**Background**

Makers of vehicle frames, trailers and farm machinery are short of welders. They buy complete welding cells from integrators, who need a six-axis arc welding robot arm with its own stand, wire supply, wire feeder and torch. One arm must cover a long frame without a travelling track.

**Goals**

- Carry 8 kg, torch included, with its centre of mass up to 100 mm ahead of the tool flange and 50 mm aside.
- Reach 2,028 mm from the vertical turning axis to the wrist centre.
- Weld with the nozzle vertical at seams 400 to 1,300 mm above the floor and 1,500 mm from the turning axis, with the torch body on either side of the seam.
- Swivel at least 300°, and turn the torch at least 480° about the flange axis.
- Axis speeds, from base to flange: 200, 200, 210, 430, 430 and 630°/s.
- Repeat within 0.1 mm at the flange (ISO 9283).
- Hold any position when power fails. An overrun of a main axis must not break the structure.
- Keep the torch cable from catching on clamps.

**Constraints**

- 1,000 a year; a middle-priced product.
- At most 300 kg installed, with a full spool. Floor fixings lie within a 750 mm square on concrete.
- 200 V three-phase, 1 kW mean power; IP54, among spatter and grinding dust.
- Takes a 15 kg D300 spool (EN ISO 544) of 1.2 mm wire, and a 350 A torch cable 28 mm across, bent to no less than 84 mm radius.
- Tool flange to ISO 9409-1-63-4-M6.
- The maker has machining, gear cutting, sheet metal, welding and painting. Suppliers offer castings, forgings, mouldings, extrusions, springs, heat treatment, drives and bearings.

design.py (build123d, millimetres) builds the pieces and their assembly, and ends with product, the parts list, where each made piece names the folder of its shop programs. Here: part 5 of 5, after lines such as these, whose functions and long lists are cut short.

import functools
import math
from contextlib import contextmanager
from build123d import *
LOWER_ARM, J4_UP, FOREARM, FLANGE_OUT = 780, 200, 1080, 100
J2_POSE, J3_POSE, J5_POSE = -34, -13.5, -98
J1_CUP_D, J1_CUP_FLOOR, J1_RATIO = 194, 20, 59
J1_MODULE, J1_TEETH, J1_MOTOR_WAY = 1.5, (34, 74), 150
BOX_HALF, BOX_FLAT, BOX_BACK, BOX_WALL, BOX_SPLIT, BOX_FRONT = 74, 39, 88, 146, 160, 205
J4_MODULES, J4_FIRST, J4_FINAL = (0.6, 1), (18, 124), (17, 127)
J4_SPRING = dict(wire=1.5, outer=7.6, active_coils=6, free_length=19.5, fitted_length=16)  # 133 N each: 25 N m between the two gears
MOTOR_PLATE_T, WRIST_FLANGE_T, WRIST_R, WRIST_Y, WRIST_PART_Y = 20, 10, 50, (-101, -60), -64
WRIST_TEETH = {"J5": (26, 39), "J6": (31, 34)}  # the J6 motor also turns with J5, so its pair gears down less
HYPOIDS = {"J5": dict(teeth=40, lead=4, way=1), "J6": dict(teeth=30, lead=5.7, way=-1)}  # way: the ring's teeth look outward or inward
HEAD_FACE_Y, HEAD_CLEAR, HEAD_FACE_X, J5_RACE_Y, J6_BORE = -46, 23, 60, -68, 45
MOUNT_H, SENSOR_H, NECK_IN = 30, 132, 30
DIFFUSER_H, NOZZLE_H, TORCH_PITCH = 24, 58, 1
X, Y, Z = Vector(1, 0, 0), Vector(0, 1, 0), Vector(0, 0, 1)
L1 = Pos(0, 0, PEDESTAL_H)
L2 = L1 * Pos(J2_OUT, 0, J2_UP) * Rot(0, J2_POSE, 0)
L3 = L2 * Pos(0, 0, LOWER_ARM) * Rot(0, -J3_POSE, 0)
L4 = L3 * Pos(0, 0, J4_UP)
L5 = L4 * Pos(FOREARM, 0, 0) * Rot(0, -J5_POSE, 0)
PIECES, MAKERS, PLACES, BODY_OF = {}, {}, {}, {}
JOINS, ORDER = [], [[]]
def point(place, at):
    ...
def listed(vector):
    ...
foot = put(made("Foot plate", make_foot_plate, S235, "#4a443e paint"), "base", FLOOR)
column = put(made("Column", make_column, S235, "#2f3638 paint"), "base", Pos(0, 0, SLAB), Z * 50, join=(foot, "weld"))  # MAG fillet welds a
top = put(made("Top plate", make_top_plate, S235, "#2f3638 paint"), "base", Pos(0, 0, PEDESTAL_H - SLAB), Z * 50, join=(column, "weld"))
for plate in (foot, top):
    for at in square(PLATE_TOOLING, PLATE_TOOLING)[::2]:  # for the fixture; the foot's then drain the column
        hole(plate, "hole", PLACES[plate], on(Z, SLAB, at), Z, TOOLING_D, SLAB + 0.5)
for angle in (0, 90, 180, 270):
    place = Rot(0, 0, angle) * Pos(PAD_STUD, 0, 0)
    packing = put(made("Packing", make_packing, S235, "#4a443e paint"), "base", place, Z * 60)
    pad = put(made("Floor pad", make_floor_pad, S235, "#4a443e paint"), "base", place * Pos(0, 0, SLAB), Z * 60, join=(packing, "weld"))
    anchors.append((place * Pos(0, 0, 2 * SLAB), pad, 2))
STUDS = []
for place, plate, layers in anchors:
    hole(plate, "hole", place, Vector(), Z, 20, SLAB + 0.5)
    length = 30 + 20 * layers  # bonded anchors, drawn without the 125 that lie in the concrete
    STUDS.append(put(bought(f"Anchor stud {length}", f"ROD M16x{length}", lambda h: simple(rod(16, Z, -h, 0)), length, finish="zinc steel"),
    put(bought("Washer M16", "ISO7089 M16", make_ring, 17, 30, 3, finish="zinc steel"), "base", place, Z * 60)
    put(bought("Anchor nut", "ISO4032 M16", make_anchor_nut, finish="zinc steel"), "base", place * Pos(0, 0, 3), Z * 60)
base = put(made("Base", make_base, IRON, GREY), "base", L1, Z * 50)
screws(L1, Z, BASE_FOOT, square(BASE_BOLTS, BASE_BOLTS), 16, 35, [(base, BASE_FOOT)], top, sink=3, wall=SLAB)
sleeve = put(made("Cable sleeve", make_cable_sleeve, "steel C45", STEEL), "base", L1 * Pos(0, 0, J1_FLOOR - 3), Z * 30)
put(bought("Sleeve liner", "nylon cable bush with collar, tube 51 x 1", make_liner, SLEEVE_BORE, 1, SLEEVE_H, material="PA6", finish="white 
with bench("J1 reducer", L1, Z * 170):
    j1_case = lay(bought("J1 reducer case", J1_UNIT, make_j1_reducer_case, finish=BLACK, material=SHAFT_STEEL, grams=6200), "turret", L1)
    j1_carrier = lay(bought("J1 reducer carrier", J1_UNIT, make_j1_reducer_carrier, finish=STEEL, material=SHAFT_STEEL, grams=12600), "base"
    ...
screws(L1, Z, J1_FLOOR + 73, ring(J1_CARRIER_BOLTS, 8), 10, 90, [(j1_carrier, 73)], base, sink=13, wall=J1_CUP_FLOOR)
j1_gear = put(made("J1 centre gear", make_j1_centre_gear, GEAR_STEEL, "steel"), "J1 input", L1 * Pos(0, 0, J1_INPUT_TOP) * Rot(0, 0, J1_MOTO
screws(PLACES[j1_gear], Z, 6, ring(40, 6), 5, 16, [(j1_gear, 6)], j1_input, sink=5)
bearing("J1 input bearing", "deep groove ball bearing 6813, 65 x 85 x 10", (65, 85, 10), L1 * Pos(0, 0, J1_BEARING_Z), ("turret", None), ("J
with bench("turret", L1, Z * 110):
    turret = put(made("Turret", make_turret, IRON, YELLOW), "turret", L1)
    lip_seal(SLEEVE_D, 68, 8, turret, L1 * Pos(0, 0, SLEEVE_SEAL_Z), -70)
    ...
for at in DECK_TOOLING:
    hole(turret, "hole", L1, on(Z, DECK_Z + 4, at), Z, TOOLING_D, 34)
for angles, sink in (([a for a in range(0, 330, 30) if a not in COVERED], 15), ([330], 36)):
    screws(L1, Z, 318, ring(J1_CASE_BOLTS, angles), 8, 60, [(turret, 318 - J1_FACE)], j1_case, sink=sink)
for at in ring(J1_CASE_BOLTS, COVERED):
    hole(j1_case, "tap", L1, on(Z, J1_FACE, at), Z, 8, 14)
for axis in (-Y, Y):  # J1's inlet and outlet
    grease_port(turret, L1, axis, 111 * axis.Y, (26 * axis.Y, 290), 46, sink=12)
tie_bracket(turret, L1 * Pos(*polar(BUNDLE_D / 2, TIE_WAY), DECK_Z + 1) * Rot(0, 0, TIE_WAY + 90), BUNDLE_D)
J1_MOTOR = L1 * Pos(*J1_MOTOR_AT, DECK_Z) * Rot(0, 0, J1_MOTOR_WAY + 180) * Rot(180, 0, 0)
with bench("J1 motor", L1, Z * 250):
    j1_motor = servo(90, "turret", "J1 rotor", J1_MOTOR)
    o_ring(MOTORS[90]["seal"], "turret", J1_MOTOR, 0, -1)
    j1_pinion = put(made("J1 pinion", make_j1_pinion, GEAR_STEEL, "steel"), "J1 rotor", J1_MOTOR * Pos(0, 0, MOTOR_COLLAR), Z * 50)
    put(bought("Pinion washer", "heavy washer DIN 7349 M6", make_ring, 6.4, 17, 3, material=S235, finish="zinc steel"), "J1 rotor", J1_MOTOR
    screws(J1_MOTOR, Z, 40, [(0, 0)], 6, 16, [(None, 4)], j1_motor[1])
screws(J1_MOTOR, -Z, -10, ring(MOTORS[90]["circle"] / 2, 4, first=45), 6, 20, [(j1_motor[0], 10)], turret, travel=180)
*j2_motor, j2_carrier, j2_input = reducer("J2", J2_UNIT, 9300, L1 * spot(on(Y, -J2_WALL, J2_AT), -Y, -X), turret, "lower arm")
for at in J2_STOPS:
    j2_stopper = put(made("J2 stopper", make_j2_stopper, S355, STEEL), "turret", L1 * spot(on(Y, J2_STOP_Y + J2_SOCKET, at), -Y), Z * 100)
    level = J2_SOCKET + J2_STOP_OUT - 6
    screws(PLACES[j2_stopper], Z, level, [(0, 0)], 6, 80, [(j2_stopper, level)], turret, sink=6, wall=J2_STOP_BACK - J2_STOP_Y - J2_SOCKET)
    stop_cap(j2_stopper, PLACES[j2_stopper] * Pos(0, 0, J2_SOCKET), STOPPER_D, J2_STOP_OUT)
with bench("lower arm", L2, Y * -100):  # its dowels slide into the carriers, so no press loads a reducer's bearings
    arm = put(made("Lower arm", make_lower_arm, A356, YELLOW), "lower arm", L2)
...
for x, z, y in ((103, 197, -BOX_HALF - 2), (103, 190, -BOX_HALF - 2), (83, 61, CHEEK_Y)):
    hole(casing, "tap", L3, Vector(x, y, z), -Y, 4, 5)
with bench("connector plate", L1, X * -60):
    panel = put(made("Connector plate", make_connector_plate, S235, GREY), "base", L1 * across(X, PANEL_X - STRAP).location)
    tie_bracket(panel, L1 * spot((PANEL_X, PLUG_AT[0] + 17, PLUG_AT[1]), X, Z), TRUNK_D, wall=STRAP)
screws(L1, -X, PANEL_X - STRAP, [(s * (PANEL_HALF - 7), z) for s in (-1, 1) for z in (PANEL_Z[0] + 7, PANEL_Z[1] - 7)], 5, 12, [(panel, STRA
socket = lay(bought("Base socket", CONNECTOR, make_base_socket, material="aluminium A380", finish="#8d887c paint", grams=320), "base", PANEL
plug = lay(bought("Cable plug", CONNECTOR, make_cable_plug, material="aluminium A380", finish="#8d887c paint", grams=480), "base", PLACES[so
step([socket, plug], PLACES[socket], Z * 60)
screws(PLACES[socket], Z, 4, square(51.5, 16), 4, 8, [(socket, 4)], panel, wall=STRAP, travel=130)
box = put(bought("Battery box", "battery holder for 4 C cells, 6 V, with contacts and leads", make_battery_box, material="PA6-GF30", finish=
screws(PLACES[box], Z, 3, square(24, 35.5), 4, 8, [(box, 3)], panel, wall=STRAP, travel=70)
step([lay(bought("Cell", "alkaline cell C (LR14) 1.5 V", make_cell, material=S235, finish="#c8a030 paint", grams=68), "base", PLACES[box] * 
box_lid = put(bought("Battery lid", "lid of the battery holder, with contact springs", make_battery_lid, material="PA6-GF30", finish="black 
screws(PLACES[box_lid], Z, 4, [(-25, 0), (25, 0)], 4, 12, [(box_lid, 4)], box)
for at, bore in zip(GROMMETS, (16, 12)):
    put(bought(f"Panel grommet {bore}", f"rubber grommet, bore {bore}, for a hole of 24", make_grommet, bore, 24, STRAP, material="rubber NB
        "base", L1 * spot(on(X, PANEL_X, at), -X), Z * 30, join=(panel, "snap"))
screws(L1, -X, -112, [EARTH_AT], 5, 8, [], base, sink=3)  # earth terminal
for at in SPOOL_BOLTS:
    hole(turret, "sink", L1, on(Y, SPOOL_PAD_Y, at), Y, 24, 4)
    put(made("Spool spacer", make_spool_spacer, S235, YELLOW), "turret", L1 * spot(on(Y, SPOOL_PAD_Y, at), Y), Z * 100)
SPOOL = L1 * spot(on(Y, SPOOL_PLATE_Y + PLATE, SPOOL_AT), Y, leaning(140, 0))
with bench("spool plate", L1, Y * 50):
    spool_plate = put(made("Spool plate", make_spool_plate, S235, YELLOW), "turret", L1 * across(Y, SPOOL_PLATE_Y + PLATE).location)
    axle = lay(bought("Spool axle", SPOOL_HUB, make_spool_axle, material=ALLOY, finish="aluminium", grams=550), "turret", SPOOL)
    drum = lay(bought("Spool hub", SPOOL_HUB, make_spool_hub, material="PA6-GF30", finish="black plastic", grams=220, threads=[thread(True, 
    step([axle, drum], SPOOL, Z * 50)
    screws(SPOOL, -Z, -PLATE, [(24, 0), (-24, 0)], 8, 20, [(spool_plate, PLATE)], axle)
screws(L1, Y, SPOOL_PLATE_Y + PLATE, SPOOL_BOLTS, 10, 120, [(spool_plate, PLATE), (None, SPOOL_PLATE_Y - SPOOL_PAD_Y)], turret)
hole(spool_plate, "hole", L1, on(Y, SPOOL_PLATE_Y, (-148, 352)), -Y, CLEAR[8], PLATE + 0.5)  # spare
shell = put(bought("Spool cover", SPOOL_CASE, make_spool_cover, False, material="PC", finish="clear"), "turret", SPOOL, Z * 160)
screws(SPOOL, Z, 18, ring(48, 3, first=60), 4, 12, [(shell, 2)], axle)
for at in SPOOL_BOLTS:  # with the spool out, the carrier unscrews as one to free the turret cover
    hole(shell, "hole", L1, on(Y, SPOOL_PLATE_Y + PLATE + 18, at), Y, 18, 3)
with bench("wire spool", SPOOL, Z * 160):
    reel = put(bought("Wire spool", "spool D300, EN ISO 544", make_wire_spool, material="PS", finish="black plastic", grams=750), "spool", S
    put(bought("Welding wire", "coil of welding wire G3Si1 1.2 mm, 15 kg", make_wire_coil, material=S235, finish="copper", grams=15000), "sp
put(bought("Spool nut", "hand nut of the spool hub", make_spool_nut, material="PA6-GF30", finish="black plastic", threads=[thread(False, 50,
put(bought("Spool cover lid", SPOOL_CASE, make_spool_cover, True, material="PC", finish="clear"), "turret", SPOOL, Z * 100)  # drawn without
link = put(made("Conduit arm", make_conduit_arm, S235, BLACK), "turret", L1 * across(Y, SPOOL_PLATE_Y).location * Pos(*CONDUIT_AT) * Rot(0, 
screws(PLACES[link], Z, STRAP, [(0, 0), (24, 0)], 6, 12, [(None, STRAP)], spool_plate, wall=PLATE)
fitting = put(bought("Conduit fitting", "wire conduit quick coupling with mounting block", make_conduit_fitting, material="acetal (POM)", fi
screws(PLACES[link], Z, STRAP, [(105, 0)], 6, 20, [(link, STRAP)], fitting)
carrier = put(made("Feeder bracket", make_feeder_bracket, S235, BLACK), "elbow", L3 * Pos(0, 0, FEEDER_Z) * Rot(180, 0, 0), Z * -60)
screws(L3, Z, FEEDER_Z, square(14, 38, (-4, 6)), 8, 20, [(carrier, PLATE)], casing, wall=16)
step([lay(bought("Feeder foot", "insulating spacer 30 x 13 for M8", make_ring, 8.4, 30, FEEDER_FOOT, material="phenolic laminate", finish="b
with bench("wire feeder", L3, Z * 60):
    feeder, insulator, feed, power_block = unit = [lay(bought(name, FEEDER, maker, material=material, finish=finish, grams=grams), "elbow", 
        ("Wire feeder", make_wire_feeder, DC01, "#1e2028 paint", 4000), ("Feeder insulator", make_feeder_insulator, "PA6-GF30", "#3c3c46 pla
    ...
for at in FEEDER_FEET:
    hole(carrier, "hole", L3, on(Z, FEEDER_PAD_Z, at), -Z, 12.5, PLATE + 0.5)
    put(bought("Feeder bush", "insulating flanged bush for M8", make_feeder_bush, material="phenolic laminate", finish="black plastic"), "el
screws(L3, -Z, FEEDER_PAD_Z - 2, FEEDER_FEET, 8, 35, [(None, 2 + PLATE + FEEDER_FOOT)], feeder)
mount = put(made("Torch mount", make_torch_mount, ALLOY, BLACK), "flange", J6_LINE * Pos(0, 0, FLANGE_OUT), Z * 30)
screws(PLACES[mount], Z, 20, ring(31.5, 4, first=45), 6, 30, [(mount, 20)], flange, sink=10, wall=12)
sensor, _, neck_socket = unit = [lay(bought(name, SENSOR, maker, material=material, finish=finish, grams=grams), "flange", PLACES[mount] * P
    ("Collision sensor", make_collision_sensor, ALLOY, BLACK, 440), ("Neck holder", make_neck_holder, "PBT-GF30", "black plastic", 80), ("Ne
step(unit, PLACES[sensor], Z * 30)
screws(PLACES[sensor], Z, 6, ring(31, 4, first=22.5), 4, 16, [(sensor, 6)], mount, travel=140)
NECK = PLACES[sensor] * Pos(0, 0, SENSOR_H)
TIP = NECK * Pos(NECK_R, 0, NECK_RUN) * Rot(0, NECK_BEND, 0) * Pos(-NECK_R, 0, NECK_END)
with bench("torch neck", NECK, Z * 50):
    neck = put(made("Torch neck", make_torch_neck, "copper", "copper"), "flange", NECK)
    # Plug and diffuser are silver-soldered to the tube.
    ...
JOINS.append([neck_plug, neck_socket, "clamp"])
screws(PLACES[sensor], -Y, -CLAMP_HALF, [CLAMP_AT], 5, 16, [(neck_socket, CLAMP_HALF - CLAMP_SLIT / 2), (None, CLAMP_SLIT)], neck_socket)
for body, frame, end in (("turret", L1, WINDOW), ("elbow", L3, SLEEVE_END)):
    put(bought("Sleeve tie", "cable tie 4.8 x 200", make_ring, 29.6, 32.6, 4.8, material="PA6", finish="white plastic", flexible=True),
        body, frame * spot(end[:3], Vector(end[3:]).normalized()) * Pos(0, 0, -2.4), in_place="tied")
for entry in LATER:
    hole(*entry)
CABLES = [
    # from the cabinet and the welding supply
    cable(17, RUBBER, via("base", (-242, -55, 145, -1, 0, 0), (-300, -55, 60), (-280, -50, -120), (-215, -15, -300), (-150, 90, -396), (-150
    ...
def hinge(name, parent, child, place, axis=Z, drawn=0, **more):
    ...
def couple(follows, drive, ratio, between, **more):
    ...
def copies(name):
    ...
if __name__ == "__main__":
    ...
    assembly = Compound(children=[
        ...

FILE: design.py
        *copies("O-ring 156x2"),  # O-ring 156x2
        *copies("O-ring 60x2"),  # O-ring 60x2
        *copies("Servo 2 kW stator"),  # Servo 2 kW stator
        *copies("Servo 2 kW rotor"),  # Servo 2 kW rotor
        *copies("Servo 2 kW brake"),  # Servo 2 kW brake
        *copies("Servo 2 kW encoder"),  # Servo 2 kW encoder
        *copies("O-ring 116x2"),  # O-ring 116x2
        *copies("Cap screw M8x25, thread lock"),  # Cap screw M8x25, thread lock
        *copies("Cap screw M6x30, thread lock"),  # Cap screw M6x30, thread lock
        *copies("J2 stopper"),  # J2 stopper
        *copies("Cap screw M6x80, thread lock"),  # Cap screw M6x80, thread lock
        *copies("Stop cap 30x33"),  # Stop cap 30x33
        *copies("Lower arm"),  # Lower arm
        *copies("Hard washer M10"),  # Hard washer M10
        *copies("Cap screw M10x45, thread lock, painted"),  # Cap screw M10x45, thread lock, painted
        *copies("Elbow casing"),  # Elbow casing
        *copies("Servo 400 W stator"),  # Servo 400 W stator
        *copies("Servo 400 W rotor"),  # Servo 400 W rotor
        *copies("Servo 400 W brake"),  # Servo 400 W brake
        *copies("Servo 400 W encoder"),  # Servo 400 W encoder
        *copies("Cap screw M5x20, thread lock"),  # Cap screw M5x20, thread lock
        *copies("J4 pinion"),  # J4 pinion
        *copies("Set screw M4x6, thread lock"),  # Set screw M4x6, thread lock
        *copies("Lip seal 62x74x6"),  # Lip seal 62x74x6
        *copies("Dowel 5x12"),  # Dowel 5x12
        *copies("Gear cover"),  # Gear cover
        *copies("J4 front bearing outer ring"),  # J4 front bearing outer ring
        *copies("J4 front bearing inner ring"),  # J4 front bearing inner ring
        *copies("Lip seal 80x95x8"),  # Lip seal 80x95x8
        *copies("Bearing 608 outer ring"),  # Bearing 608 outer ring
        *copies("Bearing 608 inner ring"),  # Bearing 608 inner ring
        *copies("J4 countershaft"),  # J4 countershaft
        *copies("Key 3x8"),  # Key 3x8
        *copies("J4 counter wheel"),  # J4 counter wheel
        *copies("J4 spindle"),  # J4 spindle
        *copies("Key 6x12"),  # Key 6x12
        *copies("J4 gear"),  # J4 gear
        *copies("J4 spring"),  # J4 spring
        *copies("J4 scissor gear"),  # J4 scissor gear
        *copies("Dowel 6x12"),  # Dowel 6x12
        *copies("Circlip 62"),  # Circlip 62
        *copies("J4 rear bearing outer ring"),  # J4 rear bearing outer ring
        *copies("J4 rear bearing inner ring"),  # J4 rear bearing inner ring
        *copies("J4 nut spacer"),  # J4 nut spacer
        *copies("J4 lock nut"),  # J4 lock nut
        *copies("Rear plate"),  # Rear plate
        *copies("Pipe bush"),  # Pipe bush
        *copies("Lead clip"),  # Lead clip
        *copies("Cap screw M4x6, thread lock"),  # Cap screw M4x6, thread lock
        *copies("Cap screw M5x12, thread lock"),  # Cap screw M5x12, thread lock
        *copies("Sight glass M16"),  # Sight glass M16
        *copies("Sealing screw M8x10, thread lock"),  # Sealing screw M8x10, thread lock
        *copies("J3 reducer case"),  # J3 reducer case
        *copies("J3 reducer carrier"),  # J3 reducer carrier
        *copies("J3 reducer input"),  # J3 reducer input
        *copies("O-ring 104x2"),  # O-ring 104x2
        *copies("O-ring 44x2"),  # O-ring 44x2
        *copies("Dowel 6x20"),  # Dowel 6x20
        *copies("Cap screw M6x50, thread lock"),  # Cap screw M6x50, thread lock
        *copies("Stop pin 40"),  # Stop pin 40
        *copies("Stop cap 30x20"),  # Stop cap 30x20
        *copies("Hard washer M8"),  # Hard washer M8
        *copies("Cap screw M8x50, thread lock"),  # Cap screw M8x50, thread lock
        *copies("Forearm root"),  # Forearm root
        *copies("Forearm extension"),  # Forearm extension
        *copies("Cap screw M6x25, thread lock"),  # Cap screw M6x25, thread lock
        *copies("Cable liner"),  # Cable liner
        *copies("Forearm head"),  # Forearm head
        *copies("Pipe holder"),  # Pipe holder
        *copies("Guide pipe"),  # Guide pipe
        *copies("Wrist housing"),  # Wrist housing
        *copies("J5 bearing outer ring"),  # J5 bearing outer ring
        *copies("J5 bearing inner ring"),  # J5 bearing inner ring
        *copies("O-ring 66x2"),  # O-ring 66x2
        *copies("J5 retainer"),  # J5 retainer
        *copies("Cap screw M3x10, thread lock"),  # Cap screw M3x10, thread lock
        *copies("Lip seal 56x68x5"),  # Lip seal 56x68x5
        *copies("J5 hub"),  # J5 hub
        *copies("Dowel 3x10"),  # Dowel 3x10
        *copies("Shim 50x55"),  # Shim 50x55
        *copies("J5 ring gear"),  # J5 ring gear
        *copies("Cap screw M3x12, thread lock"),  # Cap screw M3x12, thread lock
        *copies("Drive shaft"),  # Drive shaft
        *copies("J5 hypoid pinion"),  # J5 hypoid pinion
        *copies("Cross pin"),  # Cross pin
        *copies("Shim 20x28"),  # Shim 20x28
        *copies("Pinion bearing outer ring"),  # Pinion bearing outer ring
        *copies("Pinion bearing inner ring"),  # Pinion bearing inner ring
        *copies("Pinion nut"),  # Pinion nut
        *copies("Bearing sleeve"),  # Bearing sleeve
        *copies("Bearing 698 outer ring"),  # Bearing 698 outer ring
        *copies("Bearing 698 inner ring"),  # Bearing 698 inner ring
        *copies("J6 hypoid pinion"),  # J6 hypoid pinion
        *copies("Cross bearing outer ring"),  # Cross bearing outer ring
        *copies("Cross bearing inner ring"),  # Cross bearing inner ring
        *copies("Bearing spacer"),  # Bearing spacer
        *copies("Shim 15x20"),  # Shim 15x20
        *copies("Cross shaft"),  # Cross shaft
        *copies("Cross mitre gear"),  # Cross mitre gear
        *copies("Cap screw M4x10, thread lock"),  # Cap screw M4x10, thread lock
        *copies("Key 5x14"),  # Key 5x14
        *copies("J6 ring gear"),  # J6 ring gear
        *copies("Cross shaft nut"),  # Cross shaft nut
        *copies("Wrist cover"),  # Wrist cover
        *copies("Sight glass M10"),  # Sight glass M10
        *copies("Sealing screw M4x6, thread lock"),  # Sealing screw M4x6, thread lock
        *copies("Tilting head"),  # Tilting head
        *copies("Cap screw M4x25, thread lock"),  # Cap screw M4x25, thread lock
        *copies("Lip seal 50x58x4"),  # Lip seal 50x58x4
        *copies("J6 housing"),  # J6 housing
        *copies("J6 bearing outer ring"),  # J6 bearing outer ring
        *copies("J6 bearing inner ring"),  # J6 bearing inner ring
        *copies("O-ring 76x2"),  # O-ring 76x2
        *copies("Lip seal 65x75x8"),  # Lip seal 65x75x8
        *copies("Flange mitre gear"),  # Flange mitre gear
        *copies("Shim 60x65"),  # Shim 60x65
        *copies("Tool flange"),  # Tool flange
        *copies("Cap screw M3x30, thread lock"),  # Cap screw M3x30, thread lock
        *copies("Bearing plate"),  # Bearing plate
        *copies("Gear spacer"),  # Gear spacer
        *copies("Key 2x8"),  # Key 2x8
        *copies("J5 spur gear"),  # J5 spur gear
        *copies("J6 spur gear"),  # J6 spur gear
        *copies("End washer"),  # End washer
        *copies("Cap screw M3x8, thread lock"),  # Cap screw M3x8, thread lock
        *copies("Motor plate"),  # Motor plate

        *copies("Cap screw M5x25, thread lock"),  # Cap screw M5x25, thread lock
        *copies("Servo 200 W stator"),  # Servo 200 W stator
        *copies("Servo 200 W rotor"),  # Servo 200 W rotor
        *copies("Servo 200 W brake"),  # Servo 200 W brake
        *copies("Servo 200 W encoder"),  # Servo 200 W encoder
        *copies("J5 spur pinion"),  # J5 spur pinion
        *copies("J6 spur pinion"),  # J6 spur pinion
        *copies("Cap screw M4x12, thread lock"),  # Cap screw M4x12, thread lock
        *copies("Cap screw M5x45, thread lock"),  # Cap screw M5x45, thread lock
        *copies("Side cover"),  # Side cover
        *copies("Cap screw M5x6, thread lock"),  # Cap screw M5x6, thread lock
        *copies("Cover bracket"),  # Cover bracket
        *copies("Turret cover"),  # Turret cover
        *copies("Cap screw M4x8, nylon patch"),  # Cap screw M4x8, nylon patch
        *copies("Turret lid"),  # Turret lid
        *copies("Lid screw"),  # Lid screw
        *copies("Eye bolt"),  # Eye bolt
        *copies("Cover spacer"),  # Cover spacer
        *copies("J2 hub cover"),  # J2 hub cover
        *copies("Harness plate"),  # Harness plate
        *copies("Cap screw M8x16, thread lock"),  # Cap screw M8x16, thread lock
        *copies("Cable clamp"),  # Cable clamp
        *copies("Cover post"),  # Cover post
        *copies("Rubber washer"),  # Rubber washer
        *copies("Dowel 6x24"),  # Dowel 6x24
        *copies("Hub cover"),  # Hub cover
        *copies("Washer M8"),  # Washer M8
        *copies("Cap screw M8x130, thread lock"),  # Cap screw M8x130, thread lock
        *copies("J3 motor cover"),  # J3 motor cover
        *copies("Cap screw M5x12, nylon patch"),  # Cap screw M5x12, nylon patch
        *copies("Side plate"),  # Side plate
        *copies("Harness guide"),  # Harness guide
        *copies("Cable tie 30"),  # Cable tie 30
        *copies("Connector plate"),  # Connector plate
        *copies("Cable tie 27"),  # Cable tie 27
        *copies("Base socket"),  # Base socket
        *copies("Cable plug"),  # Cable plug
        *copies("Battery box"),  # Battery box
        *copies("Cell"),  # Cell
        *copies("Battery lid"),  # Battery lid
        *copies("Panel grommet 16"),  # Panel grommet 16
        *copies("Panel grommet 12"),  # Panel grommet 12
        *copies("Cap screw M5x8, thread lock"),  # Cap screw M5x8, thread lock
        *copies("Spool spacer"),  # Spool spacer
        *copies("Spool plate"),  # Spool plate
        *copies("Spool axle"),  # Spool axle
        *copies("Spool hub"),  # Spool hub
        *copies("Cap screw M8x20, thread lock"),  # Cap screw M8x20, thread lock
        *copies("Cap screw M10x120, thread lock"),  # Cap screw M10x120, thread lock
        *copies("Spool cover"),  # Spool cover
        *copies("Cap screw M4x12, nylon patch"),  # Cap screw M4x12, nylon patch
        *copies("Wire spool"),  # Wire spool
        *copies("Welding wire"),  # Welding wire
        *copies("Spool nut"),  # Spool nut
        *copies("Spool cover lid"),  # Spool cover lid
        *copies("Conduit arm"),  # Conduit arm
        *copies("Cap screw M6x12, thread lock"),  # Cap screw M6x12, thread lock
        *copies("Conduit fitting"),  # Conduit fitting
        *copies("Feeder bracket"),  # Feeder bracket
        *copies("Feeder foot"),  # Feeder foot
        *copies("Wire feeder"),  # Wire feeder
        *copies("Feeder insulator"),  # Feeder insulator
        *copies("Feed drive"),  # Feed drive
        *copies("Power block"),  # Power block
        *copies("Torch cable plug"),  # Torch cable plug
        *copies("Feeder bush"),  # Feeder bush
        *copies("Cap screw M8x35, thread lock"),  # Cap screw M8x35, thread lock
        *copies("Flange liner"),  # Flange liner
        *copies("Torch mount"),  # Torch mount
        *copies("Collision sensor"),  # Collision sensor
        *copies("Neck holder"),  # Neck holder
        *copies("Neck socket"),  # Neck socket
        *copies("Cap screw M4x16, thread lock"),  # Cap screw M4x16, thread lock
        *copies("Torch neck"),  # Torch neck
        *copies("Neck plug"),  # Neck plug
        *copies("Gas diffuser"),  # Gas diffuser
        *copies("Neck sleeve"),  # Neck sleeve
        *copies("Key 5x12"),  # Key 5x12
        *copies("O-ring 10.5x2"),  # O-ring 10.5x2
        *copies("Contact tip"),  # Contact tip
        *copies("Nozzle insulator"),  # Nozzle insulator
        *copies("Gas nozzle"),  # Gas nozzle
        *copies("Sleeve tie"),  # Sleeve tie
    ])

    product = {
        "name": "Six-axis arc welding robot arm",
        "yearly": 1000,
        "pieces": PIECES,
        "bodies": {body: [c for c in BODY_OF if BODY_OF[c] == body] for body in dict.fromkeys(BODY_OF.values())},
        # Faces without an O-ring (gear cover, J4 motor, wrist cover and the wrist's flanges) get flange sealant, which isn't drawn
        # Bearing rings that are listed as pressed but drawn size on size are transition fits
        # Every pressed gear also has a key or a cross pin for its torque; the wrist's spur gears are keyed, and clamped by end screws.
        "joins": JOINS,
        "joints": [
            hinge("J1", "base", "turret", L1 * Pos(0, 0, 245)),
            hinge("J2", "turret", "lower arm", L2 * Pos(0, -42, 0), Y, J2_POSE),
            hinge("J3", "lower arm", "elbow", L3 * Pos(0, -44, 0), -Y, J3_POSE),
            hinge("J4", "elbow", "forearm", L4 * Pos(BOX_SPLIT, 0, 0), X),
            hinge("J5", "forearm", "head", L5 * Pos(0, WRIST_PART_Y, 0), -Y, J5_POSE),
            hinge("J6", "head", "flange", L5 * Pos(HEAD_FACE_X, 0, 0), X),
            hinge("J1 input", "turret", "J1 input", L1 * Pos(0, 0, 260)),
            hinge("J1 rotor", "turret", "J1 rotor", J1_MOTOR, -Z),
            hinge("J2 rotor", "turret", "J2 rotor", PLACES[j2_motor[0]], -Z),
            hinge("J3 rotor", "elbow", "J3 rotor", PLACES[j3_motor[0]]),
            hinge("J4 countershaft", "elbow", "J4 countershaft", COUNTER_LINE * Pos(0, 0, BOX_SPLIT)),
            hinge("J4 rotor", "elbow", "J4 rotor", J4_MOTOR),
            hinge("J6 cross shaft", "head", "J6 cross shaft", HEAD_LINE * Pos(0, 0, 56)),
            *(hinge(f"{joint} shaft", "forearm", f"{joint} shaft", line * Pos(0, 0, 990)) for joint, line in SHAFT_LINES.items()),
            *(hinge(f"{joint} rotor", "forearm", f"{joint} rotor", parts["place"]) for joint, parts in WRIST.items()),
            hinge("spool", "turret", "spool", SPOOL * Pos(0, 0, 70), holds_by=[axle, drum]),
        ],
        "couples": [
            couple("J1 input", "J1", J1_RATIO, [j1_input, j1_carrier], unit=True),
            couple("J1 rotor", "J1 input", -J1_TEETH[1] / J1_TEETH[0], [j1_pinion, j1_gear]),
            couple("J2 rotor", "J2", 141, [j2_input, j2_carrier], unit=True),
            couple("J3 rotor", "J3", -126, [j3_input, j3_carrier], unit=True),
            couple("J4 countershaft", "J4", -J4_FINAL[1] / J4_FINAL[0], [counter, j4_gear]),
            couple("J4 rotor", "J4 countershaft", -J4_FIRST[1] / J4_FIRST[0], [j4_pinion, wheel]),
            couple("J6 cross shaft", "J6", -1, [cross_mitre, flange_mitre]),
            # The hypoids are bought as lapped pairs, and shimmed into mesh here.
            # The J6 shaft also turns 30 times with J5, which the controller makes up for
            *(couple(f"{joint} shaft", drive, -HYPOIDS[joint]["way"] * HYPOIDS[joint]["teeth"], [WRIST[joint]["hypoid"], WRIST[joint]["ring"]]) for joint, drive in (("J5", "J5"), ("J6", "J6 cross shaft"))),
            *(couple(f"{joint} rotor", f"{joint} shaft", -WRIST_TEETH[joint][1] / WRIST_TEETH[joint][0], [parts["pinion"], parts["gear"]]) for joint, parts in WRIST.items()),
        ],
        "springs": [{"copy": copy, "from": ["forearm", listed(PLACES[copy].position)], "to": ["forearm", listed(point(PLACES[copy], Z * J4_SPRING["fitted_length"]))]} for copy in J4_SPRINGS],
        "drives": [  # motor x ratio x 0.8 (hypoids 0.7), or what the reducer allows if that is less
            {"joint": "J1", "by": j1_motor, "rated": 325, "peak": 975, "speed": 200, "brake": True},
            {"joint": "J2", "by": j2_motor, "rated": 720, "peak": 1960, "speed": 200, "brake": True},
            {"joint": "J3", "by": j3_motor, "rated": 245, "peak": 612, "speed": 210, "brake": True},
            {"joint": "J4", "by": j4_motor, "rated": 50, "peak": 150, "speed": 430, "brake": True},
            {"joint": "J5", "by": WRIST["J5"]["motor"], "rated": 20, "peak": 55, "speed": 430, "brake": True},
            {"joint": "J6", "by": WRIST["J6"]["motor"], "rated": 11, "peak": 30, "speed": 630, "brake": True, "with": "J5"},
        ],
        "tools": [{"on": flange, "at": listed(point(L5, X * FLANGE_OUT)), "payload_kg": 8}],
        # Rails, all from the controller's cabinet through the base socket unless said otherwise:
        #   200 V three-phase from the six-axis amplifier: J1 6 A (18 peak), J2 11 A (33), J3 6 A (18), J4 2.6 A (8), J5 and J6 1.5 A (4.5);
        #     a phase of J2 takes four 10 A pins, one of J1 or J3 two. The cabinet holds breaker and fuses.
        #   24 V, 3.5 A from the amplifier's brake output to the six spring brakes; the cabinet's two stop contactors cut this rail and the motors'.
        #   5 V, 1.8 A and one serial pair each from the amplifier's feedback inputs to the six encoders; 6 V, 0.2 mA from the battery box keeps their counts.
        #   From the welding supply through the two grommets: 350 A welding current; 24 V, 4 A for feeder motor, its encoder, gas valve and collision sensor.
        # Each motor's cable carries its phases, brake and earth to the socket on its brake housing; a second one reaches its encoder.
        "cables": CABLES,
        "order": ORDER[0],
        "show": [
            {"move": {"J1": -30, "J2": 55, "J3": 8, "J4": 25, "J5": 45, "J6": -40}, "seconds": 1.5},
            {"move": {"J1": -20, "J2": 66, "J3": 6, "J4": 20, "J5": 58, "J6": -30}, "seconds": 0.6},
            {"move": {"J1": 20, "J2": 66, "J3": 6, "J4": -20, "J5": 58, "J6": 30}, "seconds": 2.4, "steady": True},
            {"move": {"J1": 35, "J2": 40, "J3": 20, "J4": -70, "J5": 145, "J6": 180}, "seconds": 1.2},
            {"move": {"J1": 0, "J2": 0, "J3": 0, "J4": 0, "J5": 0, "J6": 0}, "seconds": 1.3},
        ],
        "stands": False,
        "mounted": [foot, *STUDS],
        # The arm's 150 kg, and an estimate of 110 kg for pedestal, floor pads, feeder, full spool and torch.
        "spec": {"grams": 260000, "volts": 200, "watts": 1000, "ip": 54,  # mean power; motors, gearing and plugs are sealed, the covers over them are open
                 "flows": [{"of": "argon", "bar": 0.05, "in": listed(point(NECK, Vector(2.6, 0, 5 - NECK_IN))), "out": listed(point(TIP, Vector(6, 0, DIFFUSER_H + NOZZLE_H))), "bore": 2}]},  # its valve is in the feeder
    }
